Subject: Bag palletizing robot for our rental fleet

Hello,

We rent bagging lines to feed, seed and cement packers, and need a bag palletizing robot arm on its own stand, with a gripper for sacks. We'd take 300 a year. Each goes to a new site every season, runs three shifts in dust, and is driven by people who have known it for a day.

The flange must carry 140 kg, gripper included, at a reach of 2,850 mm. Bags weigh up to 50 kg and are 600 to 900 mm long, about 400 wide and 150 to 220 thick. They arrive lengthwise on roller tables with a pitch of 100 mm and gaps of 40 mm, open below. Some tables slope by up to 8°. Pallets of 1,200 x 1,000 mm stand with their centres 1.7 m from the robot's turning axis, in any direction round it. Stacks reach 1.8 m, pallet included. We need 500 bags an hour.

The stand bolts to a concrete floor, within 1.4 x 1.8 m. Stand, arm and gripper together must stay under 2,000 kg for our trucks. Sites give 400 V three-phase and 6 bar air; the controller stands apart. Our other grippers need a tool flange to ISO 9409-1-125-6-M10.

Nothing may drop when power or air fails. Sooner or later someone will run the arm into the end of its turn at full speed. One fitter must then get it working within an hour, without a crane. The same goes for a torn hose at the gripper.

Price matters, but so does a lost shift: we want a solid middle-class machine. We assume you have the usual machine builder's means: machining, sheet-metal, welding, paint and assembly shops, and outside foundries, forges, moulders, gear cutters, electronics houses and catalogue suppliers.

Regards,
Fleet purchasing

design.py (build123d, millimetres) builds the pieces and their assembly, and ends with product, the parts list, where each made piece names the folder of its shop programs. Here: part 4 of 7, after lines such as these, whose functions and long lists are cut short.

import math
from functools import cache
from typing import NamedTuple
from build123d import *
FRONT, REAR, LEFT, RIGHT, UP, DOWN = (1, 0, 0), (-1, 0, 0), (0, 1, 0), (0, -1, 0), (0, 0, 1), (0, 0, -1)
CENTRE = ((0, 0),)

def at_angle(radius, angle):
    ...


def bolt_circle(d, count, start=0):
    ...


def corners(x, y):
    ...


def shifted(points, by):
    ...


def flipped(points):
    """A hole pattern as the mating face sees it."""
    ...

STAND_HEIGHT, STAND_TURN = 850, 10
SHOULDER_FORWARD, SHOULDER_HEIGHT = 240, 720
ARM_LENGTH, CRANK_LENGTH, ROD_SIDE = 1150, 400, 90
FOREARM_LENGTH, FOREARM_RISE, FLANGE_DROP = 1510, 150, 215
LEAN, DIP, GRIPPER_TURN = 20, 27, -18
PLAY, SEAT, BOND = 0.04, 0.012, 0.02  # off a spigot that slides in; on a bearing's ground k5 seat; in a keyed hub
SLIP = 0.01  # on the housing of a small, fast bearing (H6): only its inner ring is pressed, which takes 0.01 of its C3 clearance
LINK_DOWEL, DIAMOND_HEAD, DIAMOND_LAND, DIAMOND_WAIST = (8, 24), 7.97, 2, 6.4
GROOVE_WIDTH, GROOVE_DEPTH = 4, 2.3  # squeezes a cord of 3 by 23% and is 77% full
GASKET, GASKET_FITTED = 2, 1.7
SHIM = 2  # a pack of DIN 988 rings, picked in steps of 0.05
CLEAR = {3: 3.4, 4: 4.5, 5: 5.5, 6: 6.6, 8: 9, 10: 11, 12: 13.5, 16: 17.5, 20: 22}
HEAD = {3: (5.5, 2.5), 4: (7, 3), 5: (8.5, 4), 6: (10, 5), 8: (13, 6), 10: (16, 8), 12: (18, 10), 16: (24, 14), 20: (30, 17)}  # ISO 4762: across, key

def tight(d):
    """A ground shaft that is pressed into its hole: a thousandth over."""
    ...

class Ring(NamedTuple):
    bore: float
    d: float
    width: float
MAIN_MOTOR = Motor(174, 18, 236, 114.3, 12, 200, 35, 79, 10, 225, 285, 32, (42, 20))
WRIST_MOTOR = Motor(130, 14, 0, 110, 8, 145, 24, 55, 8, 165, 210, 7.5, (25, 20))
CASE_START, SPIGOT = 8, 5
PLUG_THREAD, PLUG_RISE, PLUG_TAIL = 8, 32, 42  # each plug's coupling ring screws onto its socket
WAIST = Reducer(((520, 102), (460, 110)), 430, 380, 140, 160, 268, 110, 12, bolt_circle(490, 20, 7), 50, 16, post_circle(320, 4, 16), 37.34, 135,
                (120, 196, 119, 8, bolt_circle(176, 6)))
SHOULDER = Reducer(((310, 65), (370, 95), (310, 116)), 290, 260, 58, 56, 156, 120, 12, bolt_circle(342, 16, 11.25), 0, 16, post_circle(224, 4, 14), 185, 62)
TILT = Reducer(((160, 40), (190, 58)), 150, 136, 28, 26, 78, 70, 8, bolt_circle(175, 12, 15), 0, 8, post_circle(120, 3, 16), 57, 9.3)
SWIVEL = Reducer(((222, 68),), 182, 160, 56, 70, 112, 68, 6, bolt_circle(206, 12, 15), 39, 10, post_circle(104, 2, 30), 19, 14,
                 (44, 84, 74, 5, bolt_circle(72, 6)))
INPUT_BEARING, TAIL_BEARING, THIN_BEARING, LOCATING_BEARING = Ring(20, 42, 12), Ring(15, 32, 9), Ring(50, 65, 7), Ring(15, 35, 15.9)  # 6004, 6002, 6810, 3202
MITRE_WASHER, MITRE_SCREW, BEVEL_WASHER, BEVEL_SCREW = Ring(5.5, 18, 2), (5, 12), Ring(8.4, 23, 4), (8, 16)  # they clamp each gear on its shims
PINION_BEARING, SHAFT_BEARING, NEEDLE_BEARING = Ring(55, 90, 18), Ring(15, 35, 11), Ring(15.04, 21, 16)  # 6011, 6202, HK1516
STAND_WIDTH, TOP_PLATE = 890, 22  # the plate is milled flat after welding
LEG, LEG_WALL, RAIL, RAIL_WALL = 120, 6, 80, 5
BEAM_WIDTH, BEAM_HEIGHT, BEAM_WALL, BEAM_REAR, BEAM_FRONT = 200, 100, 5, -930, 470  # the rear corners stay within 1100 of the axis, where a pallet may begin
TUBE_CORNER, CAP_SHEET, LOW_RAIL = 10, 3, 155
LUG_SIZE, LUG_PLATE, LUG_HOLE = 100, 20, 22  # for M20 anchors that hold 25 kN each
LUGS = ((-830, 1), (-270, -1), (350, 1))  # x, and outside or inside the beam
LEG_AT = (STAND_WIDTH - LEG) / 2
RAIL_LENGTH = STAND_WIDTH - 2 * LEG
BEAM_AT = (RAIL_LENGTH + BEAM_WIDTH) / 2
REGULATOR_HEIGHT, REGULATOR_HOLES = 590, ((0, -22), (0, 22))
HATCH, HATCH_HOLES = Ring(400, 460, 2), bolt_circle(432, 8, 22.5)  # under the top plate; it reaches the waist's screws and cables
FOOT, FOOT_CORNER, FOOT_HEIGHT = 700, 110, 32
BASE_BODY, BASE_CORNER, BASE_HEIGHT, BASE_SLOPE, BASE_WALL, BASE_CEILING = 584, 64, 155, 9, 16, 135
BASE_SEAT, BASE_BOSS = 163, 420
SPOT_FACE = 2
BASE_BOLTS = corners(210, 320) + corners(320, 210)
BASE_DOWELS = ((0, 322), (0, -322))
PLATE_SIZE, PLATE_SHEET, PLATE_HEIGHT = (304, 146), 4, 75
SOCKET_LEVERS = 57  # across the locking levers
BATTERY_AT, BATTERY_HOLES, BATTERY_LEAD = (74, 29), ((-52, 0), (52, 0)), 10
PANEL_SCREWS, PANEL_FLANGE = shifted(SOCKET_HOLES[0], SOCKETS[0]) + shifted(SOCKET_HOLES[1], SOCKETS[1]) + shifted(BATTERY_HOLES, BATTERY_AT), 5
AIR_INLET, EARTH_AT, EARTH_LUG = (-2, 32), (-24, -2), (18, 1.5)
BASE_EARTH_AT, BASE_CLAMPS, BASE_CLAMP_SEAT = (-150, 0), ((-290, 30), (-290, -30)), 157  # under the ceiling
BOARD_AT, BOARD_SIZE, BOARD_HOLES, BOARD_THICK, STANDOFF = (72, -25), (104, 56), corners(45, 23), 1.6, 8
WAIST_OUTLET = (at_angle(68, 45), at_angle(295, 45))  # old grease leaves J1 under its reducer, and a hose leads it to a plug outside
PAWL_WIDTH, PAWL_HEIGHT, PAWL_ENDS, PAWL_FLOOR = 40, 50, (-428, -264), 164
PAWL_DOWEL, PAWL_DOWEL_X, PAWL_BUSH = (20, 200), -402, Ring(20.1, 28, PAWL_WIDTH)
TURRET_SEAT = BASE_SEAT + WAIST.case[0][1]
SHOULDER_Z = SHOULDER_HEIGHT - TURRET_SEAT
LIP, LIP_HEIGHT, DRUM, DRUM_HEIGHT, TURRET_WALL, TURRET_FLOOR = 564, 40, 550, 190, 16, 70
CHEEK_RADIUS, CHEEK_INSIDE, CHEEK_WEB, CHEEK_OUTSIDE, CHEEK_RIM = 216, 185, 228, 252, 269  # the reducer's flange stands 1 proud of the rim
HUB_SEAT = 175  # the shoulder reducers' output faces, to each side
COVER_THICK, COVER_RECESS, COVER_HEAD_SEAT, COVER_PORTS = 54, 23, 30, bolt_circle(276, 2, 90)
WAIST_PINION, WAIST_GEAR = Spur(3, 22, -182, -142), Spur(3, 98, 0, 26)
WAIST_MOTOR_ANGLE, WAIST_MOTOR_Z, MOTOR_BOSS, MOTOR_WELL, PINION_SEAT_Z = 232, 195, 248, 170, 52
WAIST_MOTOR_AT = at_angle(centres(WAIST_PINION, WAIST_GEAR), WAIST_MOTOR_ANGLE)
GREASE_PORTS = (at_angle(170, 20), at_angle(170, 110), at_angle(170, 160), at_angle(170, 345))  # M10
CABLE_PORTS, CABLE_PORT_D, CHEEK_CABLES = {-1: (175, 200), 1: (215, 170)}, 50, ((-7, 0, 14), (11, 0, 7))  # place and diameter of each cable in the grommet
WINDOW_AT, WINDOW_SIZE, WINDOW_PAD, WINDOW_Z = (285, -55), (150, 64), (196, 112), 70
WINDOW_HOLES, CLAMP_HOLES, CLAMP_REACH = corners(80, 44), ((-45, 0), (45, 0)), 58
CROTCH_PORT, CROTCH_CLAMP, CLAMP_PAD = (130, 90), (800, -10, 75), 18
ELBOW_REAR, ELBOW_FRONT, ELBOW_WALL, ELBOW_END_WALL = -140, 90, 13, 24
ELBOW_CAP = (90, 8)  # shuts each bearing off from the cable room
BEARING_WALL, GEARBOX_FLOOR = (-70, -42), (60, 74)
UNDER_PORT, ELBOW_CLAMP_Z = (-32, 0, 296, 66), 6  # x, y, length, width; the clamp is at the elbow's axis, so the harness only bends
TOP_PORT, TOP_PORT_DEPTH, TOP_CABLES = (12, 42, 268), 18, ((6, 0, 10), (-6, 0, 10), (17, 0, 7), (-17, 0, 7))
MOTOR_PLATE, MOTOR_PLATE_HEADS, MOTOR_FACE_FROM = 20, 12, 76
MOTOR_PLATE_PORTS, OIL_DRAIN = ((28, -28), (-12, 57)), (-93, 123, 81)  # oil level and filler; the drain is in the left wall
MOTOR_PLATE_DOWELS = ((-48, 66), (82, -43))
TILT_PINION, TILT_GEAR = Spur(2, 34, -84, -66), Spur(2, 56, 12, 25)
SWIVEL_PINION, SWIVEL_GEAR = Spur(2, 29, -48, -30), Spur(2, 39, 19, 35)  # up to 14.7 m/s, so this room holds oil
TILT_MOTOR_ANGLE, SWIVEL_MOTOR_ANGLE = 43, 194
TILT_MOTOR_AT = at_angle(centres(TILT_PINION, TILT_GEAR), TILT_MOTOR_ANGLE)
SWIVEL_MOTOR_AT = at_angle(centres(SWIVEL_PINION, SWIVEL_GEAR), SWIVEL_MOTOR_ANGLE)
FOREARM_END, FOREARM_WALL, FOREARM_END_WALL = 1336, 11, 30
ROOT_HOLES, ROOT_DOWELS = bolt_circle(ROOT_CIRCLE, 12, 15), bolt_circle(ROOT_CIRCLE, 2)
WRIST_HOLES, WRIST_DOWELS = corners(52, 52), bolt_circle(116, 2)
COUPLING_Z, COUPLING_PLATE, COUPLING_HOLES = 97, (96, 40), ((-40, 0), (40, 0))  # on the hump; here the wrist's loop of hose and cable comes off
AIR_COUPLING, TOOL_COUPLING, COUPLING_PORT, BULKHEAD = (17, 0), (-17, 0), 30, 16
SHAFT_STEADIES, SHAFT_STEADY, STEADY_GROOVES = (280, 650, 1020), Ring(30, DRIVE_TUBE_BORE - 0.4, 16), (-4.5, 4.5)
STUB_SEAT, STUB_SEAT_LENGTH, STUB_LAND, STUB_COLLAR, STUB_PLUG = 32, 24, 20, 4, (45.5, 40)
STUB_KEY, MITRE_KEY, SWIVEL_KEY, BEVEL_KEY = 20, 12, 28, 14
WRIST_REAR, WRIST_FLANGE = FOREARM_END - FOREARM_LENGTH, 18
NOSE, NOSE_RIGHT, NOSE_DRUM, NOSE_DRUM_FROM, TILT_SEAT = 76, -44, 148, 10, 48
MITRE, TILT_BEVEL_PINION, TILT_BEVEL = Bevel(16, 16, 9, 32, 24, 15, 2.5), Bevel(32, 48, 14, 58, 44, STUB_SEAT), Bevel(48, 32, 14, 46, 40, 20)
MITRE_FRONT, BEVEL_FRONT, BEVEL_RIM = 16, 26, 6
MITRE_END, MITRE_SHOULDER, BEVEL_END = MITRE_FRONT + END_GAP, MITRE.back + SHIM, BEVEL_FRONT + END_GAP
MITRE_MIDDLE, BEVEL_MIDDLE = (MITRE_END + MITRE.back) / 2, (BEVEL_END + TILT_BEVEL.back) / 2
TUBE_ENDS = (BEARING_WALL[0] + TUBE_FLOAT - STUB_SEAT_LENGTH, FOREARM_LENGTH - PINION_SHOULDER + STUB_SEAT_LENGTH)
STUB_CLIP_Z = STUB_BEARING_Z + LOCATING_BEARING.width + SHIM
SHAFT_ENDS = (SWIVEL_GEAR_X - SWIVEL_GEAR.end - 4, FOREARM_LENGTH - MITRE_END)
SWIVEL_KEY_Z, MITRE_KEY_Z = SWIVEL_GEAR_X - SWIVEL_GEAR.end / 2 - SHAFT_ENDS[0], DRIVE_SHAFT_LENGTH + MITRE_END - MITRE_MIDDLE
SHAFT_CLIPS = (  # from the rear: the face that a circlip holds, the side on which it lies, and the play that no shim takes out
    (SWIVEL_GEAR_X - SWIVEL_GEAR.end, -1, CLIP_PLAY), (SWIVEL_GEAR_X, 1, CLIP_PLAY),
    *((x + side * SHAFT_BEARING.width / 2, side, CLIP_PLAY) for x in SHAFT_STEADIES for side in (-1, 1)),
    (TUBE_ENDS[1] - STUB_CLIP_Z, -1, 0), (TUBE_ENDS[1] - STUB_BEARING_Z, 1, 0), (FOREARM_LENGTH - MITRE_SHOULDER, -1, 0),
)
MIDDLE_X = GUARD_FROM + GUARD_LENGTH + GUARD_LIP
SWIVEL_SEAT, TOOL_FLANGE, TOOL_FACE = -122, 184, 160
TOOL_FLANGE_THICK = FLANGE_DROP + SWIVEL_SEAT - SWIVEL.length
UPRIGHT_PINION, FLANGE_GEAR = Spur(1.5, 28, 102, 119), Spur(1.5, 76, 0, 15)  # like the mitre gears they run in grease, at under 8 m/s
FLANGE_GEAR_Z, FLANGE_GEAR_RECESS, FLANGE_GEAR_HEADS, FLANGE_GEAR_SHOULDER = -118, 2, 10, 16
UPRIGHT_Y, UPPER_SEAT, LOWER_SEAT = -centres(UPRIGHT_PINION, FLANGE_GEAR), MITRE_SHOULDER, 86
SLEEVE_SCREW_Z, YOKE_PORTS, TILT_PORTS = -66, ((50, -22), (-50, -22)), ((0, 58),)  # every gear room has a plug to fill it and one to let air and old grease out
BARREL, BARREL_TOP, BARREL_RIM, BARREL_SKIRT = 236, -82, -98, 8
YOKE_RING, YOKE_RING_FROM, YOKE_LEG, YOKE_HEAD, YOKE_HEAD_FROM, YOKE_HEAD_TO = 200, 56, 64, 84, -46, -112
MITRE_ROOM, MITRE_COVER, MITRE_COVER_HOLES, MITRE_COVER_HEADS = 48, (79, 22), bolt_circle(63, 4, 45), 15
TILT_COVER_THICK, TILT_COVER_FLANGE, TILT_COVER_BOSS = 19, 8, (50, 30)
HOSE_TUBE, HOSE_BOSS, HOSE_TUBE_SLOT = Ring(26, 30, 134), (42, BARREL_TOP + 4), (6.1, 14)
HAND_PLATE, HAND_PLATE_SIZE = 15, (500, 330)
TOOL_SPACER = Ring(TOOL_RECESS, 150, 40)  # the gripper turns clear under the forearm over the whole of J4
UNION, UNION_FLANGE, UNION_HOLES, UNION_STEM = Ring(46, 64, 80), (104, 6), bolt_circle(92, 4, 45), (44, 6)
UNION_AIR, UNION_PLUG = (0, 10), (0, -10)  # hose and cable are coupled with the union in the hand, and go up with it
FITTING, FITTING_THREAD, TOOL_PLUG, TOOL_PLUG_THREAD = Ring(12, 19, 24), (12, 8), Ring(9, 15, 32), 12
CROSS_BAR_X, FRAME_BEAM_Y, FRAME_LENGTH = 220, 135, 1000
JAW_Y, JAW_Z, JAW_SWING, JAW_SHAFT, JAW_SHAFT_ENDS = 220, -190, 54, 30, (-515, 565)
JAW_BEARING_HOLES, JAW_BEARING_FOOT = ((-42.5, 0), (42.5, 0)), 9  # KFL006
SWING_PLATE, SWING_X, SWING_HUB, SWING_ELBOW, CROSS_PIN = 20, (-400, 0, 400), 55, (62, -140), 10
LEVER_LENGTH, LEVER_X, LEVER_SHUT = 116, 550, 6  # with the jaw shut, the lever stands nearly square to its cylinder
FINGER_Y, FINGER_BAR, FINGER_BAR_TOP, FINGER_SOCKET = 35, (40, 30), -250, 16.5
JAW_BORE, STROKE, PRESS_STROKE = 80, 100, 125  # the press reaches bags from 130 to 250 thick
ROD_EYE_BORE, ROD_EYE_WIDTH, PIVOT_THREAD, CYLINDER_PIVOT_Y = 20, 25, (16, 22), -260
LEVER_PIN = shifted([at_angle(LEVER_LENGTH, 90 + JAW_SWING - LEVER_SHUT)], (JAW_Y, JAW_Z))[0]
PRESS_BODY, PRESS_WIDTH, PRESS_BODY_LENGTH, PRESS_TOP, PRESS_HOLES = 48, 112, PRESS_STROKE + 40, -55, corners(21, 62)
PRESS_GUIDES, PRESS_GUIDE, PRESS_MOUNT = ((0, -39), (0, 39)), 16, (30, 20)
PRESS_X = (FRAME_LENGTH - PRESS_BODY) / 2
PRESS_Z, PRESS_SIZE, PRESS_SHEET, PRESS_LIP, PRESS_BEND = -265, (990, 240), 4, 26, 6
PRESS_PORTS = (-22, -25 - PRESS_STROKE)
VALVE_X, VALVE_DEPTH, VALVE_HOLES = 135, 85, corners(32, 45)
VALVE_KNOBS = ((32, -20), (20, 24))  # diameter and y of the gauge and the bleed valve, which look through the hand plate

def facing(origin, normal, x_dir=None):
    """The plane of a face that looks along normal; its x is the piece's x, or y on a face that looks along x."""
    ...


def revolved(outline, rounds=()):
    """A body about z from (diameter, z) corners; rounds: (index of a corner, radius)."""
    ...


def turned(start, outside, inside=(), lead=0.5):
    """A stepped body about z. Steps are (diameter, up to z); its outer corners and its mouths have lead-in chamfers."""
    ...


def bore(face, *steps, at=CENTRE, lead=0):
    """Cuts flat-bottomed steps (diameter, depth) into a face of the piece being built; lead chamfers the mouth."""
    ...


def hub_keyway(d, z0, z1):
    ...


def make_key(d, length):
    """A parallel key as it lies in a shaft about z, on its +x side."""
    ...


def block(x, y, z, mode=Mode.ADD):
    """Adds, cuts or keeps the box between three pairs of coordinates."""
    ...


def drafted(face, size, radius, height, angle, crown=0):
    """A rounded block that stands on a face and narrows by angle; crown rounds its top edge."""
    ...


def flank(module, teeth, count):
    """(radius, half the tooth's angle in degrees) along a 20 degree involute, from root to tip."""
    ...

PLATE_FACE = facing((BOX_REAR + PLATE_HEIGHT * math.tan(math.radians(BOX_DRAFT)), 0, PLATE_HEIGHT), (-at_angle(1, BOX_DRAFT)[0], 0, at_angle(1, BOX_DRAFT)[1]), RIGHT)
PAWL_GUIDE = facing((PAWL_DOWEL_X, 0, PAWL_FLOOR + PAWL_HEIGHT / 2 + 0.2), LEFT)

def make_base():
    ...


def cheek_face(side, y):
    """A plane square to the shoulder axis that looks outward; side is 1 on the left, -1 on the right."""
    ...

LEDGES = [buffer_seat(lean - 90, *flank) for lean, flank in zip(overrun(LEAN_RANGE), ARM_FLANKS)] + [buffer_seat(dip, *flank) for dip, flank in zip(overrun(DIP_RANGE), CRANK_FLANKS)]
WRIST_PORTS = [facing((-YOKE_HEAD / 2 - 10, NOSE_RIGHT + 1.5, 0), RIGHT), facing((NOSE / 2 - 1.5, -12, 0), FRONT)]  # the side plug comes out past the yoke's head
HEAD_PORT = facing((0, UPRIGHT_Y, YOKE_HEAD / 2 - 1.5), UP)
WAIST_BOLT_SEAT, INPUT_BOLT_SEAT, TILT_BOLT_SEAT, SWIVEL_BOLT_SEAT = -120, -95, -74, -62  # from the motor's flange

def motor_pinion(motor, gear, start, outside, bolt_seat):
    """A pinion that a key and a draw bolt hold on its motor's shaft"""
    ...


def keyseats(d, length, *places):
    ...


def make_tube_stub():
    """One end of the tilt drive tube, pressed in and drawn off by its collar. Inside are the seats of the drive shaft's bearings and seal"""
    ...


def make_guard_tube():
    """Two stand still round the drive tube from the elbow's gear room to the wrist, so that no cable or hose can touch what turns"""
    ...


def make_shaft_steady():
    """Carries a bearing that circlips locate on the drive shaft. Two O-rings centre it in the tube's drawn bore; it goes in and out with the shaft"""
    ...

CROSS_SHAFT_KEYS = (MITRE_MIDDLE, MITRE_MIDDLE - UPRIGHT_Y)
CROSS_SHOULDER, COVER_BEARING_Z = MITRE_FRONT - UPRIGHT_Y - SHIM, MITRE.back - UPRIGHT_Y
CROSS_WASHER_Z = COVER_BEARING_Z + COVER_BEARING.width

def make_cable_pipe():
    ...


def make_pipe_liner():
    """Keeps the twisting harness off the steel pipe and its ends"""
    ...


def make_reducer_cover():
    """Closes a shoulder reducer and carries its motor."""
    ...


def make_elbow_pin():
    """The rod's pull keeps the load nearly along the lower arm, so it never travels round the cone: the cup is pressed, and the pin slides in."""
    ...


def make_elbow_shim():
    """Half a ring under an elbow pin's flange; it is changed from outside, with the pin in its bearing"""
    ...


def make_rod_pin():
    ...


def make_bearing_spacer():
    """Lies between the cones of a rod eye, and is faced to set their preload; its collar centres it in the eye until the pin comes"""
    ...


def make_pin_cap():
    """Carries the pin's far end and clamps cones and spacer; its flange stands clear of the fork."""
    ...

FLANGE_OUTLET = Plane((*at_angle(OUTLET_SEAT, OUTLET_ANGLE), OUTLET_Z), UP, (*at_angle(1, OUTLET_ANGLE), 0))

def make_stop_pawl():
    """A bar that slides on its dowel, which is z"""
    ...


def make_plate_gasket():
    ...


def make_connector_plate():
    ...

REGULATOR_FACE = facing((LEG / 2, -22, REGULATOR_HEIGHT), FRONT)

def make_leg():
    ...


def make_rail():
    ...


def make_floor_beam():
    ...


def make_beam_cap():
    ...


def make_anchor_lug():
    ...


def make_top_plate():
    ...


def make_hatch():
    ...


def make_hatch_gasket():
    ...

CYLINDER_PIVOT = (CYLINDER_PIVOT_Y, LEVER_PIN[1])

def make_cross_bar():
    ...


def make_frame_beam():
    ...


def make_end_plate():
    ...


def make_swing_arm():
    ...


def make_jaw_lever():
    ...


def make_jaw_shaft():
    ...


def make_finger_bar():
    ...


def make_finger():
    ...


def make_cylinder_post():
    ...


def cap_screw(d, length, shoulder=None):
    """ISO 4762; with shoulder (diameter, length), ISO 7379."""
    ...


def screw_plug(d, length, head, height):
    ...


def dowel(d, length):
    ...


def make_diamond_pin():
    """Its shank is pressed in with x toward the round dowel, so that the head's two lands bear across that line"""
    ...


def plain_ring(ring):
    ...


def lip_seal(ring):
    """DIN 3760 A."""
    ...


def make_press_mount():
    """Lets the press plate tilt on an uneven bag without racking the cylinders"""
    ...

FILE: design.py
def make_union_stem():
    """On its top stand the air port, the slip ring's socket, and the tongue that keeps it from turning."""
    (width, length), top = HOSE_TUBE_SLOT, UNION_STEM[1]
    tube_end = HOSE_BOSS[1] - HOSE_TUBE.width + FLANGE_DROP + TOOL_SPACER.width + HAND_PLATE
    with BuildPart() as stem:
        add(turned(8.1 - UNION.width, [(UNION.bore, -4.1), UNION_STEM]))
        block((HOSE_TUBE.bore / 2 - 3, HOSE_TUBE.d / 2), (0.05 - width / 2, width / 2 - 0.05), (0, tube_end + length - 4))
        add(Pos(*UNION_PLUG) * turned(0, [(TOOL_PLUG_THREAD, top + PLUG_THREAD)]))
        bore(Plane.XY.offset(top), (FITTING_THREAD[0], FITTING_THREAD[1] + 2), at=[UNION_AIR])
    return stem.part


def make_hose_fitting():
    d, length = FITTING_THREAD
    with BuildPart() as fitting:
        add(turned(-length, [(d, 0), (FITTING.d, FITTING.width - 3), (FITTING.d - 3, FITTING.width)], [(6, 6), (FITTING.bore, FITTING.width)]))
        with BuildSketch():
            RegularPolygon(4, 6, major_radius=False)
        extrude(amount=length, both=True, mode=Mode.SUBTRACT)
    return fitting.part


def make_tool_plug():
    with BuildPart() as plug:
        add(turned(0, [(TOOL_PLUG.d, 12), (TOOL_PLUG.d - 1, TOOL_PLUG.width - 8), (TOOL_PLUG.bore + 2, TOOL_PLUG.width)]))
        bore(facing((0, 0, 0), DOWN), (TOOL_PLUG_THREAD, PLUG_THREAD + 1))
    return plug.part


def make_end_cap():
    d, width = ELBOW_CAP
    return revolved([(0, 0), (d, 0), (d, width), (d - 4, width), (d - 4, 2), (0, 2)])


def grommet(d, length, cables):
    """A slit rubber plug with a hole for each cable."""
    with BuildPart() as plug:
        add(turned(-length, [(d + 0.6, 0), (d + 6, 3)]))
        for x, y, size in cables:
            bore(Plane.XY.offset(3), (size, length + 3), at=[(x, y)])
    return plug.part


def across(ring, share):
    return ring.bore + share * (ring.d - ring.bore)


@cache
def inner_ring(ring, rollers="ball"):
    w, land = ring.width, across(ring, 0.3)
    band = {
        "ball": [(land, 0), (land, 0.3 * w), (across(ring, 0.5), 0.2 * w), (across(ring, 0.78), 0.4 * w), (across(ring, 0.78), 0.6 * w), (across(ring, 0.5), 0.8 * w), (land, 0.7 * w), (land, w)],
        "taper": [(across(ring, 0.2), 0), (across(ring, 0.52), 0.1 * w), (across(ring, 0.8), 0.8 * w), (across(ring, 0.5), 0.88 * w), (across(ring, 0.5), w)],
    }[rollers]
    return revolved([(ring.bore, 0), *band, (ring.bore, w)])


@cache
def outer_ring(ring, rollers="ball"):
    w, land, gap = ring.width, across(ring, 0.64) + 0.1, 0.1
    race = {
        "ball": [(land, w), (land, 0.7 * w), (across(ring, 0.78) + gap, 0.6 * w), (across(ring, 0.78) + gap, 0.4 * w), (land, 0.3 * w), (land, 0)],
        "taper": [(across(ring, 0.8) + gap, 0.8 * w), (across(ring, 0.52) + gap, 0.1 * w), (across(ring, 0.52) + gap, 0)],
    }[rollers]
    return revolved([(ring.d, 0), (ring.d, race[0][1]), *race])


@cache
def bevel_gear(gear):
    cone, module = math.atan2(gear.teeth, gear.mate), gear.module
    distance, virtual = module * math.hypot(gear.teeth, gear.mate) / 2, gear.teeth / math.cos(cone)
    toe = 1 - gear.face / distance

    def heel(height):
        return distance * math.sin(cone) + height * math.cos(cone), distance * math.cos(cone) - height * math.sin(cone)

    side = [(u - module * virtual / 2, v - 0.04) for u, v in (at_angle(r, a) for r, a in flank(module, virtual, 4))]
    side = [(-1.6 * module, side[0][1]), *side[1:]]
    tooth = [Vector(heel(h)[0], way * v, heel(h)[1]) for way in (1, -1) for h, v in side[::way]]
    (root, root_z), (rim, rim_z) = heel(-1.25 * module), heel(-BEVEL_RIM)
    front = math.ceil(root_z * toe)
    blank = [(gear.bore + BOND, front), (2 * rim * toe - 4, front), (2 * rim * toe, rim_z * toe), (2 * root * toe, root_z * toe), (2 * root, root_z), (2 * rim, rim_z)]
    one = Solid.make_loft([Wire.make_polygon([p * size for p in tooth]) for size in (toe, 1)], ruled=True)
    with BuildPart() as wheel:
        add(revolved([*blank, (gear.hub, rim_z), (gear.hub, gear.back), (gear.bore + BOND, gear.back)]))
        with PolarLocations(0, gear.teeth):
            add(one)
        hub_keyway(gear.bore, 0, gear.back)
    return wheel.part


def octagon(flats, diagonal, z):
    with BuildSketch(Plane.XY.offset(z)) as outline:
        Rectangle(flats, flats)
        Rectangle(diagonal, diagonal, rotation=45, mode=Mode.INTERSECT)
    return outline.sketch


def sockets(motor):
    """Where the power plug and the encoder plug sit on a motor."""
    side = motor.square / 2 + 6
    return Pos(side, -17, motor.body - 26), Pos(side, 15, motor.body + 18)


@cache
def servo(motor):
    """The parts of an AC servo motor; its flange lies on z = 0 and its shaft points to -z"""
    room, flats, diagonal = motor.square - 24, motor.square, motor.circle - HEAD[motor.screw][0] - 6
    bearing = Ring(motor.shaft + 5 + motor.shaft % 5 // 4, 0.45 * motor.square, 16)
    seal = Ring(bearing.bore, bearing.bore + 15, 7)  # DIN 3760, in the spigot, with its lip toward the gear room
    rear = motor.body - 62
    parts = {"bearing": plain_ring(bearing._replace(bore=bearing.bore + 0.06)), "bearing seats": (4, rear), "seal": lip_seal(seal)}
    with BuildPart() as case:
        with BuildSketch():
            Circle(motor.round_flange / 2) if motor.round_flange else RectangleRounded(flats, flats, 10)
        extrude(amount=motor.flange)
        extrude(octagon(flats, diagonal, motor.flange), motor.body - motor.flange)
        add(turned(-SPIGOT, [(motor.spigot - PLAY, 1)]))
        add(sockets(motor)[0] * Rot(0, -90, 0) * turned(-PLUG_THREAD, [(motor.plugs[0] - 2, 0), (motor.plugs[0] + 2, 8)], lead=0))
        steps = [(seal.d, seal.width - SPIGOT), (bearing.bore + 1, 4), (bearing.d, 20), (room, rear), (bearing.d, rear + 16), (room, motor.body - 6), (22, motor.body)]
        add(turned(-SPIGOT, steps, lead=0), mode=Mode.SUBTRACT)
        bore(Plane.XY.offset(motor.flange), (CLEAR[motor.screw], motor.flange), at=motor.holes)
    with BuildPart() as rotor:
        steps = [(motor.shaft, -SPIGOT - 2), (bearing.bore, 20.1), (bearing.bore + 8, 40), (0.6 * room, rear - 20), (bearing.bore + 8, rear - 0.1), (bearing.bore, motor.body - 8), (16, motor.body + 22)]
        add(turned(-motor.shaft_length, steps, lead=0))
        add(Pos(0, 0, -motor.shaft_length + 6 + 0.7 * motor.shaft) * make_key(motor.shaft, 1.4 * motor.shaft))
        bore(facing((0, 0, -motor.shaft_length), DOWN), (motor.draw_bolt, 24))
    with BuildPart() as cap:
        extrude(octagon(flats - 4, diagonal - 2, motor.body), motor.length - motor.body, taper=4)
        fillet(cap.edges().filter_by_position(Axis.Z, motor.body + 1, motor.length + 1), 12)
        add(sockets(motor)[1] * Rot(0, -90, 0) * turned(-PLUG_THREAD, [(motor.plugs[1] - 2, 0), (motor.plugs[1] + 2, 13)], lead=0))
        bore(facing((0, 0, motor.body), DOWN), (room, motor.length - motor.body - 8))
    gap, coil = 0.6 * room + 2, 0.68 * room
    end_turns = [(coil, 40), (coil, 24), (room - 12, 24), (room - 12, 40), (room, 40)]
    parts["stator"] = revolved([(gap, 40), *end_turns, *((d, rear + 20 - z) for d, z in end_turns[::-1]), (gap, rear - 20)])
    parts["brake"] = turned(rear + 20, [(0.8 * room, rear + 26), (0.65 * room, rear + 30), (0.9 * room, motor.body - 6)], [(bearing.bore + 1, motor.body - 6)], lead=0)
    parts["encoder"] = turned(motor.body, [(76, motor.body + 5), (60, motor.body + 28)], [(16.4, motor.body + 28)], lead=0)
    return parts | {"case": case.part, "rotor": rotor.part, "cap": cap.part}


def angled_plug(d):
    """A keyed motor plug: it sits on x = 0, and its cable leaves toward -z."""
    with BuildPart() as plug:
        add(Rot(0, 90, 0) * turned(0, [(d + 4, 10), (d, PLUG_RISE + d / 2)], lead=1))
        add(Pos(PLUG_RISE, 0, 0) * turned(-PLUG_TAIL, [(d - 6, 12 - PLUG_TAIL), (d - 2, 0)], lead=1))
        bore(facing((0, 0, 0), REAR), (d - 2, PLUG_THREAD + 1))
    return plug.part


CRANK_ANGLES, RING_PINS = (60, 180, 300), 30


@cache
def cycloidal(unit):
    """The parts of a reducer."""
    length, radius, band = unit.length, unit.carrier / 2, (unit.race - unit.carrier) / 2
    plate, hold, journal = 0.3 * length, 0.61 * length, round(0.11 * unit.carrier)
    pin, planet, end = 0.3 * band, unit.crank_circle - unit.sun - 1, unit.case[-1][1]

    def posts(room):
        with BuildSketch() as outline:
            with PolarLocations(0, 3):
                Polygon((-2 * room, 0), *shifted([at_angle(1.3 * radius, a) for a in (-28, 28)], (-2 * room, 0)), align=None)
            Circle(radius - 2 + room, mode=Mode.INTERSECT)
            Circle((radius + unit.bore / 2) / 2 - 10 - room, mode=Mode.SUBTRACT)
        return outline.sketch

    with BuildPart() as case:
        add(turned(CASE_START, [(d - PLAY, z) for d, z in unit.case], [(unit.race, end)], lead=1))
        with BuildSketch(Plane.XY.offset(plate)):
            with PolarLocations(unit.race / 2, RING_PINS):
                Circle(pin)
        extrude(amount=hold - plate)
        head_room = [(HEAD[unit.case_screw][0] + 1.5, unit.head_seat)] if unit.head_seat else []
        bore(facing((0, 0, 0), DOWN), *head_room, (CLEAR[unit.case_screw], length), at=flipped(unit.case_holes))
    with BuildPart() as carrier:
        for z0, z1, rim in ((0, plate, 0.12 * length), (hold, unit.back, 0.75 * length)):
            add(turned(z0, [(unit.carrier - PLAY, z1)], [(unit.bore, z1)]))
            add(turned(rim + 0.1, [(unit.carrier + band / 2, rim + 0.04 * length - 0.1)], [(unit.carrier - 3, rim + 0.04 * length - 0.1)], lead=0))
        extrude(Pos(0, 0, plate) * posts(0), hold - plate)
        bore(Plane.XY.offset(unit.back), (journal, 0.65 * length), at=bolt_circle(unit.crank_circle, 3, CRANK_ANGLES[0]))
        if unit.head_seat:
            bore(facing((0, 0, 0), DOWN), (unit.carrier_screw, 2 * unit.carrier_screw - 2), at=unit.carrier_holes)
        else:
            bore(Plane.XY.offset(unit.back), (CLEAR[unit.carrier_screw], length), at=unit.carrier_holes)
        if unit is TILT:
            bore(facing((0, 0, 0), DOWN), (INPUT_BEARING.d + SLIP, INPUT_BEARING.width), lead=0.5)
        if unit is SWIVEL:
            bore(Plane.XY.offset(unit.back), (THIN_BEARING.d + SLIP, THIN_BEARING.width), lead=0.5)
    with BuildPart() as disc:
        tip = unit.race / 2 - pin - 0.3
        with BuildSketch():
            with BuildLine():
                step = 360 / (RING_PINS - 1)
                for k in range(RING_PINS - 1):
                    ThreePointArc(at_angle(tip - 0.8 * pin, k * step), at_angle(tip, (k + 0.5) * step), at_angle(tip - 0.8 * pin, (k + 1) * step))
            make_face()
            add(posts(0.1 * band), mode=Mode.SUBTRACT)
            Circle(unit.bore / 2 + 2, mode=Mode.SUBTRACT)
            with PolarLocations(unit.crank_circle / 2, 3, CRANK_ANGLES[0]):
                Circle(0.75 * journal, mode=Mode.SUBTRACT)
        extrude(amount=(hold - plate) / 2 - 0.5)
    if unit.hollow:
        hollow, flange, top, screw, holes = unit.hollow
        start, *journals = hold - 3, (unit.bore + 3, hold - 0.1), (unit.bore - 0.1, unit.back + 0.1)
        if unit is SWIVEL:
            start, *journals = unit.back - THIN_BEARING.width, (THIN_BEARING.bore + SEAT, unit.back), (THIN_BEARING.bore + 4, unit.back + 1)
        with BuildPart() as gear:
            add(turned(start, [*journals, (unit.sun, 0.97 * length), (flange - PLAY, top)], [(hollow, top)], lead=0))
            bore(Plane.XY.offset(top), (screw, top - 0.97 * length + 1), at=holes)
        sun = gear.part
    elif unit is SHOULDER:
        sun = motor_pinion(MAIN_MOTOR, None, INPUT_BOLT_SEAT, [(unit.sun, MAIN_MOTOR.keyway[1])], INPUT_BOLT_SEAT)
    else:
        steps = [(INPUT_BEARING.bore + SEAT, INPUT_BEARING.width), (unit.sun, 0.96 * length), (TAIL_BEARING.bore + 4, length), (TAIL_BEARING.bore + SEAT, length + TAIL_BEARING.width)]
        with BuildPart() as gear:
            add(turned(BEVEL_END - TILT_SEAT, steps))
            keyseats(TILT_BEVEL.bore, BEVEL_KEY, BEVEL_MIDDLE - TILT_SEAT)
            bore(facing((0, 0, BEVEL_END - TILT_SEAT), DOWN), BEVEL_SCREW)
        sun = gear.part
    return {
        "case": case.part,
        "carrier": carrier.part,
        "disc": disc.part,
        "disc seats": (plate, (plate + hold) / 2 + 0.5),
        "crankshaft": turned(0.15 * length, [(journal, plate), (1.5 * journal, hold), (journal, 0.82 * length), (planet, 0.96 * length)], lead=0),
        "bearing": plain_ring(Ring(unit.carrier + 0.06, unit.race, 0.14 * length)),
        "bearing seats": (0.16 * length, hold),
        "input": sun,
    }


def panel_socket(cut, holes):
    """A rectangular bulkhead housing with its insert and its two locking levers."""
    length, half = cut[0], cut[0] // 2
    with BuildPart() as socket:
        for size, radius, z0, z1 in (((length + 28, 43), 5, 0, PANEL_FLANGE), ((length + 7, 42), 5, PANEL_FLANGE, 29), ([s - 1 for s in cut], 3, -16, 0)):
            with BuildSketch(Plane.XY.offset(z0)):
                RectangleRounded(*size, radius)
            extrude(amount=z1 - z0)
        with BuildPart(mode=Mode.PRIVATE) as lever:
            block((half - 22, half + 14), (-SOCKET_LEVERS / 2, SOCKET_LEVERS / 2), (10, 26))
            block((half - 12, half + 14), (2 - SOCKET_LEVERS / 2, SOCKET_LEVERS / 2 - 2), (10, 26), Mode.SUBTRACT)
            block((half + 14, half + 17), (-SOCKET_LEVERS / 2, SOCKET_LEVERS / 2), (18, 34))
        add([lever.part, Rot(0, 0, 180) * lever.part])
        block((2 - half, half - 2), (-16, 16), (18, 29), Mode.SUBTRACT)
        bore(Plane.XY.offset(PANEL_FLANGE), (CLEAR[4], PANEL_FLANGE), at=holes)
        bore(Plane.XY.offset(18), (4, 8), at=[(way * x, y) for x in range(7, half - 6, 14) for way in (1, -1) for y in (-9, 0, 9)])
    return socket.part


def make_battery_box():
    with BuildPart() as box:
        with BuildSketch():
            RectangleRounded(116, 40, 5)
        extrude(amount=PANEL_FLANGE)
        add(drafted(Plane.XY.offset(PANEL_FLANGE), (92, 38), 6, 62, 1, crown=3))
        bore(Plane.XY.offset(PANEL_FLANGE), (CLEAR[4], PANEL_FLANGE), at=BATTERY_HOLES)
    return box.part


def make_harness_clamp():
    with BuildPart() as clamp:
        add(turned(22 - CLAMP_REACH, [(14, 0)]))
        add(facing((0, 0, -CLAMP_REACH), FRONT) * turned(-9, [(50, 9)], [(40, 9)], lead=1))
        bore(Plane.XY, (6, 14))
    return clamp.part


def make_air_inlet():
    with BuildPart() as union:
        with BuildSketch():
            RegularPolygon(10, 6, major_radius=False)
        extrude(amount=7)
        add(turned(-18, [(16, 22)]))
        bore(Plane.XY.offset(22), (8, 40))
    return union.part


SOCKET_HEX = 4


def make_tool_socket():
    with BuildPart() as socket:
        with BuildSketch():
            RegularPolygon(10, 6, major_radius=False)
        extrude(amount=SOCKET_HEX)
        add(turned(-14, [(BULKHEAD, 1), (TOOL_PLUG_THREAD, SOCKET_HEX + PLUG_THREAD)]))
    return socket.part


def hex_nut(d, flats, height):
    with BuildPart() as nut:
        with BuildSketch():
            RegularPolygon(flats / 2, 6, major_radius=False)
            Circle(d / 2, mode=Mode.SUBTRACT)
        extrude(amount=height)
    return nut.part


def make_earth_lug():
    with BuildPart() as lug:
        add(turned(0, [(12, EARTH_LUG[1])], lead=0))
        block((-EARTH_LUG[0], 0), (-2, 2), (0, EARTH_LUG[1]))
        add(facing((-EARTH_LUG[0], 0, 3.2), FRONT) * turned(0, [(6, 9)]))
        bore(Plane.XY.offset(EARTH_LUG[1]), (6.4, 2))
    return lug.part


def make_regulator():
    """Filter regulator and shut-off valve on their bracket; y is up, z stands off the leg."""
    with BuildPart() as unit:
        block((-22, 22), (-32, 32), (0, 3))
        block((-40, 10), (-10, 10), (3, 24))
        block((-80, -22), (-24, 24), (16, 74))
        add(facing((-51, 0, 45), LEFT) * revolved([(0, -128), (12, -128), (12, -112), (48, -104), (52, -24), (44, -24), (44, 40), (38, 72), (0, 72)], [(3, 10), (7, 5)]))
        add(Pos(-51, 0, 74) * turned(0, [(14, 6), (42, 24)]))
        block((-22, 14), (-14, 14), (24, 62))
        add(Pos(-4, 0, 62) * turned(0, [(12, 4), (28, 16)]))  # the valve's knob, which takes a padlock
        bore(Plane.XY.offset(3), (CLEAR[6], 3), at=REGULATOR_HOLES)
    return unit.part


def make_slot_nut():
    with BuildPart() as nut:
        with BuildSketch(Plane.YZ):
            Polygon((-9, 0), (-9, -2.5), (-5, -6.5), (5, -6.5), (9, -2.5), (9, 0), (3.9, 0), (3.9, 3.5), (-3.9, 3.5), (-3.9, 0), align=None)
        extrude(amount=11, both=True)
        bore(Plane.XY.offset(3.5), (8, 11))
    return nut.part


def make_valve_block():
    """Two bistable 5/2 valves on a manifold that hangs under the hand plate"""
    with BuildPart() as valves:
        block((-40, 40), (-55, 55), (-VALVE_DEPTH, 0))
        for y in (-40, 12):
            block((-38, 38), (y, y + 28), (-VALVE_DEPTH - 30, -VALVE_DEPTH))
        add([Pos(0, y) * turned(0, [(d, HAND_PLATE + 4)], lead=1) for d, y in VALVE_KNOBS])
        bore(Plane.XY, (5, 14), at=VALVE_HOLES)
    return valves.part


CYLINDER_CAPS, CYLINDER_CAP, PISTON_AT, PISTON, PISTON_ROD = (36, 230), (95, 34), 84, 32, 25  # ISO 15552, bore 80


def pivot_eye(z, d):
    add(facing((0, 0, z), FRONT) * turned(0.2 - ROD_EYE_WIDTH / 2, [(d, ROD_EYE_WIDTH / 2 - 0.2)]))
    bore(facing((ROD_EYE_WIDTH, 0, z), FRONT), (ROD_EYE_BORE + 0.06, 2 * ROD_EYE_WIDTH))


def make_jaw_cylinder():
    square, thick = CYLINDER_CAP
    with BuildPart() as cylinder:
        block((-9, 9), (-20, 20), (0, CYLINDER_CAPS[0]))
        pivot_eye(0, 46)
        for z in CYLINDER_CAPS:
            with BuildSketch(Plane.XY.offset(z)):
                RectangleRounded(square, square, 8)
            extrude(amount=thick)
            add(facing((0, square / 2, z + thick / 2), LEFT) * turned(-1, [(20, 8), (16, 30)]))
        add(facing((square / 2, 0, CYLINDER_CAPS[1] + thick / 2), FRONT) * turned(-1, [(30, 28)]))  # end lock, which catches the piston with the jaw shut
        with BuildSketch(Plane.XY.offset(CYLINDER_CAPS[0])):
            RectangleRounded(square - 5, square - 5, 12)
        extrude(amount=CYLINDER_CAPS[1] - CYLINDER_CAPS[0])
        block((-4, 4), (square / 2 - 4, square / 2 + 4), (185, 215))  # reed switch
        add(turned(PISTON_AT, [(JAW_BORE, PISTON_AT + PISTON + STROKE), (PISTON_ROD + 0.1, CYLINDER_CAPS[1] + thick)], lead=0), mode=Mode.SUBTRACT)
    return cylinder.part


def make_jaw_piston():
    pin = LEVER_PIN[0] - CYLINDER_PIVOT_Y
    with BuildPart() as piston:
        add(turned(PISTON_AT, [(JAW_BORE - 0.1, PISTON_AT + PISTON), (PISTON_ROD, pin - 87), (33, pin - 65), (24, pin - 15)], lead=0))
        pivot_eye(pin, 50)
    return piston.part


def make_press_cylinder():
    with BuildPart() as cylinder:
        with BuildSketch():
            RectangleRounded(PRESS_BODY, PRESS_WIDTH, 3)
        extrude(amount=-PRESS_BODY_LENGTH)
        add([facing((-PRESS_BODY / 2, 0, z), REAR) * turned(-1, [(12, 12)]) for z in PRESS_PORTS])
        add(turned(-PRESS_BODY_LENGTH, [(16.1, -28 - PRESS_STROKE), (32, -10)], lead=0), mode=Mode.SUBTRACT)
        bore(Plane.XY, (PRESS_GUIDE + 0.1, PRESS_BODY_LENGTH), at=PRESS_GUIDES)
        bore(facing((PRESS_BODY / 2, 0, -PRESS_BODY_LENGTH / 2), FRONT), (8, 18), at=PRESS_HOLES)
    return cylinder.part


PRESS_FOOT = PRESS_Z + PRESS_MOUNT[1] - PRESS_TOP


def make_press_piston():
    """Piston, yoke plate and both guide rods."""
    with BuildPart() as piston:
        with BuildSketch(Plane.XY.offset(PRESS_FOOT)):
            RectangleRounded(PRESS_BODY - 4, PRESS_WIDTH - 2, 3)
        extrude(amount=12)
        add(turned(PRESS_FOOT, [(16, -28), (31.9, -10)], lead=0))
        add([Pos(*at) * turned(PRESS_FOOT, [(PRESS_GUIDE, 20)]) for at in PRESS_GUIDES])
        bore(facing((0, 0, PRESS_FOOT), DOWN), (8, 12), at=PRESS_GUIDES)
    return piston.part


def make_flange_bearing_housing():
    with BuildPart() as housing:
        with BuildSketch():
            Polygon((48, -12), (48, 12), (16, 30), (-16, 30), (-48, 12), (-48, -12), (-16, -30), (16, -30), align=None)
            with Locations(*JAW_BEARING_HOLES):
                Circle(13.5)
        extrude(amount=JAW_BEARING_FOOT)
        add(turned(0, [(68, 18)], lead=0))
        bore(Plane.XY.offset(18), (38.1, 5), (47.1, 14), (38.1, 18))
        bore(Plane.XY.offset(JAW_BEARING_FOOT), (13, JAW_BEARING_FOOT), at=JAW_BEARING_HOLES)
    return housing.part


COLLAR_SCREW = facing((JAW_SHAFT / 2 + 6, 0, 23), FRONT)


def make_flange_bearing_insert():
    with BuildPart() as insert:
        add(turned(1, [(38, 4.05), (47, 12.95), (38, 18.5), (42, 27.5)], [(JAW_SHAFT, 27.5)], lead=0))
        bore(COLLAR_SCREW, (5, 8))
    return insert.part


# ================================================================ Where the links and units stand
def on(frame, origin, normal, x_dir=None):
    return frame * facing(origin, normal, x_dir).location


def at(frames, points=CENTRE, z=0, flip=False):
    """Places at points on each frame, z above it; flip turns them over."""
    frames = frames if isinstance(frames, list) else [frames]
    return [frame * Pos(x, y, level) * Rot(180 * flip, 0, 0) for frame in frames for level in (z if isinstance(z, tuple) else (z,)) for x, y in points]


def pin_places(face, holes):
    """Places of a round dowel and its diamond pin, half sunk in a face; x runs from one to the other."""
    (x0, y0), (x1, y1) = holes
    return [place * Rot(0, 0, math.degrees(math.atan2(y1 - y0, x1 - x0))) for place in at(face, holes, -LINK_DOWEL[1] / 2)]


def in_chamfer(faces, ring):
    """Places of O-rings in the chamfers under faces."""
    return at(faces, z=-0.41 * ring.cord)


def in_groove(faces):
    return at(faces, z=-GROOVE_DEPTH / 2)


def meshed(gear, mate, direction, mate_turn=0):
    """The turn at which a gear, lying in that direction from its mate, has its teeth in the mate's gaps."""
    return Rot(0, 0, direction + 180 + (180 + (direction - mate_turn) * mate.teeth) / gear.teeth)


STAND = Rot(0, 0, STAND_TURN)
BASE = STAND * Pos(0, 0, STAND_HEIGHT)
PANEL = BASE * PLATE_FACE.location * Pos(0, 0, GASKET_FITTED + PLATE_SHEET)
PAWL, UNDER_STAND = BASE * PAWL_GUIDE.offset(-PAWL_WIDTH / 2).location, on(BASE, (0, 0, -TOP_PLATE), DOWN)
BOARD = at(PANEL, [BOARD_AT], -STANDOFF, flip=True)[0]
EARTH = at(PANEL, [EARTH_AT], -PLATE_SHEET, flip=True)[0] * Rot(0, 0, 90)
LEGS = at(STAND, corners(LEG_AT, LEG_AT), BEAM_HEIGHT)
REGULATOR = LEGS[2] * REGULATOR_FACE.location
TURRET = Pos(0, 0, STAND_HEIGHT + TURRET_SEAT)
SHOULDER_AXIS = TURRET * Pos(SHOULDER_FORWARD, 0, SHOULDER_Z)
ARM, CRANK = SHOULDER_AXIS * Rot(0, LEAN - 90, 0), SHOULDER_AXIS * Rot(0, DIP, 0)
ROD = CRANK * Pos(-CRANK_LENGTH, ROD_SIDE, 0) * Rot(0, LEAN - 90 - DIP, 0) * Rot(90, 0, 0)
ELBOW = ARM * Pos(ARM_LENGTH, 0, 0) * Rot(0, 90 - LEAN + DIP, 0)
FOREARM = ELBOW * Pos(0, 0, FOREARM_RISE)
WRIST = FOREARM * Pos(FOREARM_LENGTH, 0, 0)
YOKE = WRIST * Rot(0, -DIP, 0)
HAND = YOKE * Pos(0, 0, -FLANGE_DROP) * Rot(0, 0, GRIPPER_TURN)

WAIST_CASE, WAIST_CARRIER = TURRET * Pos(0, 0, BASE_SEAT - TURRET_SEAT), BASE * Pos(0, 0, BASE_SEAT)
SHOULDER_CASES = [TURRET * cheek_face(side, HUB_SEAT).location for side in (-1, 1)]
SHOULDER_CARRIERS = [on(ARM, (0, -HUB_SEAT, 0), RIGHT), on(CRANK, (0, HUB_SEAT, 0), LEFT)]
COVERS = at(SHOULDER_CASES, z=SHOULDER.case[1][1])
CHEEK_PORTS = [on(TURRET, (x, side * CHEEK_OUTSIDE, z), (0, side, 0), (side, 0, 0)) for side, (x, z) in CABLE_PORTS.items()]
WAIST_MOTOR = TURRET * Pos(*WAIST_MOTOR_AT, WAIST_MOTOR_Z)
MAIN_MOTORS = [WAIST_MOTOR * Rot(0, 0, 180), *(place * Rot(0, 0, turn) for place, turn in zip(at(COVERS, z=COVER_THICK), (-90, 90)))]
MAIN_ROTORS = [WAIST_MOTOR * meshed(WAIST_PINION, WAIST_GEAR, WAIST_MOTOR_ANGLE), *MAIN_MOTORS[1:]]
ELBOW_SIDES = [on(ARM, (ARM_LENGTH, 0, 0), way) for way in (RIGHT, LEFT)]
ROD_ENDS = [ROD, ROD * Pos(ARM_LENGTH, 0, 0)]
ROD_SIDES = [end * Rot(turn, 0, 0) for end in ROD_ENDS for turn in (0, 180)]

GEARBOX = on(FOREARM, (ELBOW_REAR, 0, 0), REAR)
GEAR_WALL = on(FOREARM, (BEARING_WALL[0], 0, 0), REAR)
WRIST_MOTOR_SEATS = at(GEARBOX, flipped([TILT_MOTOR_AT, SWIVEL_MOTOR_AT]), MOTOR_PLATE)
WRIST_MOTORS = [seat * Rot(0, 0, -90) for seat in WRIST_MOTOR_SEATS]
WRIST_ROTORS = [WRIST_MOTOR_SEATS[0] * meshed(TILT_PINION, TILT_GEAR, -TILT_MOTOR_ANGLE), WRIST_MOTOR_SEATS[1] * meshed(SWIVEL_PINION, SWIVEL_GEAR, -SWIVEL_MOTOR_ANGLE)]
STUBS = [on(FOREARM, (x, 0, 0), way) for x, way in zip(TUBE_ENDS, (FRONT, REAR))]
COUPLINGS, MIDDLE = on(FOREARM, (FOREARM_END + PLATE_SHEET, 0, COUPLING_Z), FRONT), on(FOREARM, (MIDDLE_X, 0, 0), FRONT)

ELBOW_EXIT, ARM_CLAMP, ELBOW_CLAMP = on(ELBOW, TOP_PORT, UP), on(ARM, CROTCH_CLAMP, UP), on(ELBOW, (ELBOW_FRONT, 0, ELBOW_CLAMP_Z), FRONT, UP)
BUFFERS, OUTLET_FITTINGS = [TURRET * seat.location for seat in LEDGES], at(BASE, WAIST_OUTLET, BASE_CEILING + SPOT_FACE, flip=True)
INNER_SHAFT = on(FOREARM, (SHAFT_ENDS[0], 0, 0), FRONT)
TILT_CASE, TILT_CARRIER = on(YOKE, (0, TILT_SEAT, 0), LEFT), on(WRIST, (0, TILT_SEAT, 0), LEFT)
TILT_INPUT = TILT_CARRIER * Rot(0, 0, 180 / TILT_BEVEL.teeth)
TILT_COVER = TILT_CASE * Pos(0, 0, TILT.case[1][1])
PINION_APEX, BEVEL_APEX = on(WRIST, (0, 0, 0), REAR), TILT_INPUT * Pos(0, 0, -TILT_SEAT)
CROSS_SHAFT = on(WRIST, (0, 0, 0), RIGHT) * Rot(0, 0, 180 / MITRE.teeth)
MITRE_CAP = on(YOKE, (0, YOKE_HEAD_TO, 0), RIGHT)
UPRIGHT = on(YOKE, (0, UPRIGHT_Y, 0), DOWN) * Rot(0, 0, 90 + DIP)
SWIVEL_CASE, SWIVEL_CARRIER = YOKE * Pos(0, 0, SWIVEL_SEAT - SWIVEL.length), HAND * Pos(0, 0, TOOL_FLANGE_THICK)
SWIVEL_TURN = meshed(FLANGE_GEAR, UPRIGHT_PINION, 90, -90 - DIP)
FLANGE_WHEEL = YOKE * Pos(0, 0, FLANGE_GEAR_Z) * SWIVEL_TURN

GRIPPER = HAND * Pos(0, 0, -TOOL_SPACER.width)
UNION_SEAT = GRIPPER * Pos(0, 0, -HAND_PLATE)
STEM = UNION_SEAT * Rot(0, 0, -GRIPPER_TURN)
STEM_FITTING, TOOL_PLUGS = STEM * Pos(*UNION_AIR, UNION_STEM[1]), [COUPLINGS * Pos(*TOOL_COUPLING, SOCKET_HEX), STEM * Pos(*UNION_PLUG, UNION_STEM[1])]
HAND_ENDS = [GRIPPER, GRIPPER * Rot(0, 0, 180)]
END_PLATES = [on(end, (FRAME_LENGTH / 2, 0, 0), FRONT) for end in HAND_ENDS]
JAWS = [end * Pos(0, JAW_Y, JAW_Z) * Rot(JAW_SWING, 0, 0) for end in HAND_ENDS]
JAW_SHAFTS = [on(jaw, (0, 0, 0), FRONT) for jaw in JAWS]
JAW_BEARINGS = [on(end, (way * FRAME_LENGTH / 2, JAW_Y, JAW_Z), (-way, 0, 0)) for end in HAND_ENDS for way in (1, -1)]
FINGER_BARS = [jaw * Pos(0, FINGER_Y, FINGER_BAR_TOP) for jaw in JAWS]
JAW_CYLINDERS = [on(end, (LEVER_X + (SWING_PLATE + ROD_EYE_WIDTH) / 2, *CYLINDER_PIVOT), LEFT) for end in HAND_ENDS]
PRESS_CYLINDERS = at(HAND_ENDS, [(PRESS_X, 0)], PRESS_TOP)
VALVES = GRIPPER * Pos(VALVE_X, 0, -HAND_PLATE)

if __name__ == "__main__":
    main, small = servo(MAIN_MOTOR), servo(WRIST_MOTOR)
    waist, shoulder, tilt, swivel = (cycloidal(unit) for unit in (WAIST, SHOULDER, TILT, SWIVEL))
    leg, rail, floor_beam, beam_cap, anchor_lug = make_leg(), make_rail(), make_floor_beam(), make_beam_cap(), make_anchor_lug()
    reducer_cover, elbow_pin, rod_pin, pin_cap, tube_stub = make_reducer_cover(), make_elbow_pin(), make_rod_pin(), make_pin_cap(), make_tube_stub()
    cross_bar, frame_beam, end_plate, cylinder_post = make_cross_bar(), make_frame_beam(), make_end_plate(), make_cylinder_post()
    jaw_shaft, swing_arm, jaw_lever, finger_bar, finger = make_jaw_shaft(), make_swing_arm(), make_jaw_lever(), make_finger_bar(), make_finger()
    power_plug, encoder_plug, wrist_plug = map(angled_plug, (*MAIN_MOTOR.plugs, WRIST_MOTOR.plugs[0]))
    slot_nut, earth_lug, hose_fitting, elbow_shim, press_mount = make_slot_nut(), make_earth_lug(), make_hose_fitting(), make_elbow_shim(), make_press_mount()
    bearing_spacer, end_cap, cheek_grommet = make_bearing_spacer(), make_end_cap(), grommet(CABLE_PORT_D, CHEEK_OUTSIDE - CHEEK_WEB, CHEEK_CABLES)
    jaw_cylinder, jaw_piston, press_cylinder, press_piston = make_jaw_cylinder(), make_jaw_piston(), make_press_cylinder(), make_press_piston()
    bearing_housing, bearing_insert, harness_clamp = make_flange_bearing_housing(), make_flange_bearing_insert(), make_harness_clamp()
    pivot_screw = cap_screw(PIVOT_THREAD[0], ROD_EYE_WIDTH + PIVOT_THREAD[1], (ROD_EYE_BORE, ROD_EYE_WIDTH))
    stub_key, mitre_key, diamond_pin = make_key(STUB_SEAT, STUB_KEY), make_key(MITRE.bore, MITRE_KEY), make_diamond_pin()
    rails = [on(STAND * Rot(0, 0, turn), (-RAIL_LENGTH / 2, LEG_AT + 8, z), FRONT) for z in (LOW_RAIL, STAND_HEIGHT - TOP_PLATE - RAIL / 2) for turn in (0, 90, 180, 270)]
    rails.append(on(STAND * Rot(0, 0, 90), (-RAIL_LENGTH / 2, -BEAM_REAR - RAIL, BEAM_HEIGHT / 2), FRONT))
    mitres = [PINION_APEX, *at(CROSS_SHAFT, z=(0, -UPRIGHT_Y)), UPRIGHT]
    mitre_keys = at(INNER_SHAFT, z=MITRE_KEY_Z) + at(CROSS_SHAFT, z=CROSS_SHAFT_KEYS) + at(UPRIGHT, z=MITRE_MIDDLE)
    mitre_shims = at(mitres[:2], z=MITRE.back) + at(CROSS_SHAFT, z=CROSS_SHOULDER) + at(STUBS[1], z=STUB_CLIP_Z - SHIM)
    bevel_shims = at(BEVEL_APEX, z=TILT_BEVEL.back) + at(UPRIGHT, z=MITRE.back)
    mitre_washers = at(mitres[:2], z=MITRE_FRONT, flip=True) + at(CROSS_SHAFT, z=CROSS_WASHER_Z) + at(UPRIGHT, z=MITRE_FRONT, flip=True)
    bevel_washer = at(BEVEL_APEX, z=BEVEL_FRONT, flip=True)[0]
    thin_bearings = [MIDDLE, *at(SWIVEL_CASE, z=SWIVEL.back - THIN_BEARING.width), *at(FLANGE_WHEEL, z=FLANGE_GEAR_SHOULDER)]
    air_inlet, inlet_nut, tool_plug, guard_tube = make_air_inlet(), hex_nut(BULKHEAD, 24, 8), make_tool_plug(), make_guard_tube()
    grease_plugs = at(TURRET, GREASE_PORTS, TURRET_FLOOR) + at(COVERS, COVER_PORTS, COVER_THICK)
    grease_plugs += at(TILT_COVER, z=TILT_COVER_BOSS[1]) + at(TILT_COVER, TILT_PORTS, TILT_COVER_THICK)
    grease_plugs += at(GEARBOX, flipped(MOTOR_PLATE_PORTS), MOTOR_PLATE) + at(YOKE, YOKE_PORTS, BARREL_TOP) + [WRIST * port.location for port in WRIST_PORTS]
    grease_plugs += [YOKE * HEAD_PORT.location, *at(MITRE_CAP, z=MITRE_COVER[1]), on(ELBOW, OIL_DRAIN, LEFT), HAND * FLANGE_OUTLET.location]
    shaft_steady, steadies = make_shaft_steady(), [on(FOREARM, (x, 0, 0), FRONT) for x in SHAFT_STEADIES]
    shaft_bearings = at(steadies, z=-SHAFT_BEARING.width / 2)
    shaft_clips = [on(FOREARM, (x, 0, 0), (side, 0, 0)) for x, side, _ in SHAFT_CLIPS]
    clamps = at(ARM, shifted(CLAMP_HOLES, WINDOW_AT), WINDOW_Z) + at(BASE, BASE_CLAMPS, BASE_CEILING) + at(ARM_CLAMP, z=-CLAMP_PAD) + at(ELBOW_CLAMP, z=-ELBOW_END_WALL)
    root, neck = on(FOREARM, (ELBOW_FRONT, 0, 0), FRONT), on(WRIST, (WRIST_REAR, 0, 0), FRONT)
    root_pins, neck_pins, plate_pins = pin_places(root, ROOT_DOWELS), pin_places(neck, WRIST_DOWELS), pin_places(GEARBOX, flipped(MOTOR_PLATE_DOWELS))

    def cranks(unit):
        return bolt_circle(unit.crank_circle, 3, CRANK_ANGLES[0])

    assembly = Compound(children=[
        *[on(STAND, (BEAM_REAR, side * BEAM_AT, BEAM_HEIGHT / 2), FRONT) * floor_beam for side in (1, -1)],  # Floor beam
        *[on(STAND, (x, side * BEAM_AT, BEAM_HEIGHT / 2), way) * beam_cap for x, way in ((BEAM_FRONT, FRONT), (BEAM_REAR, REAR)) for side in (1, -1)],  # Beam cap
        *[STAND * Pos(x, side * (BEAM_AT + out * (BEAM_WIDTH + LUG_SIZE) / 2), 0) * Rot(0, 0, 90 - 90 * side * out) * anchor_lug for x, out in LUGS for side in (1, -1)],  # Anchor lug
        *[place * leg for place in LEGS],  # Leg
        *[place * rail for place in rails],  # Rail
        BASE * Pos(0, 0, -TOP_PLATE) * make_top_plate(),  # Top plate-1
        UNDER_STAND * make_hatch_gasket(),  # Hatch gasket-1
        UNDER_STAND * Pos(0, 0, GASKET_FITTED) * make_hatch(),  # Hatch-1
        *[place * cap_screw(6, 16) for place in at(UNDER_STAND, HATCH_HOLES, GASKET_FITTED + HATCH.width)],  # Hatch screw
        REGULATOR * make_regulator(),  # Filter regulator-1
        *[place * cap_screw(6, 12) for place in at(REGULATOR, REGULATOR_HOLES, 3)],  # Regulator screw

        BASE * make_base(),  # Base-1
        *[place * cap_screw(20, 50) for place in at(BASE, BASE_BOLTS, FOOT_HEIGHT - SPOT_FACE)],  # Base bolt
        *[place * dowel(16, 40) for place in at(BASE, BASE_DOWELS, -TOP_PLATE)],  # Base dowel
        BASE * Pos(0, 0, BASE_CEILING) * make_cable_pipe(),  # Cable pipe-1
        BASE * Pos(0, 0, BASE_CEILING) * make_pipe_liner(),  # Pipe liner-1
        BASE * Pos(*WAIST_OUTLET[1], BASE_SEAT - SPOT_FACE) * screw_plug(FITTING_THREAD[0], 12, 17, 3),  # Outlet plug-1
        PAWL * make_stop_pawl(),  # Stop pawl-1
        PAWL * plain_ring(PAWL_BUSH._replace(d=tight(PAWL_BUSH.d))),  # Pawl bush-1
        BASE * PAWL_GUIDE.offset(-PAWL_DOWEL[1] / 2).location * dowel(*PAWL_DOWEL),  # Pawl dowel-1
        BASE * PLATE_FACE.location * make_plate_gasket(),  # Plate gasket-1
        PANEL * Pos(0, 0, -PLATE_SHEET) * make_connector_plate(),  # Connector plate-1
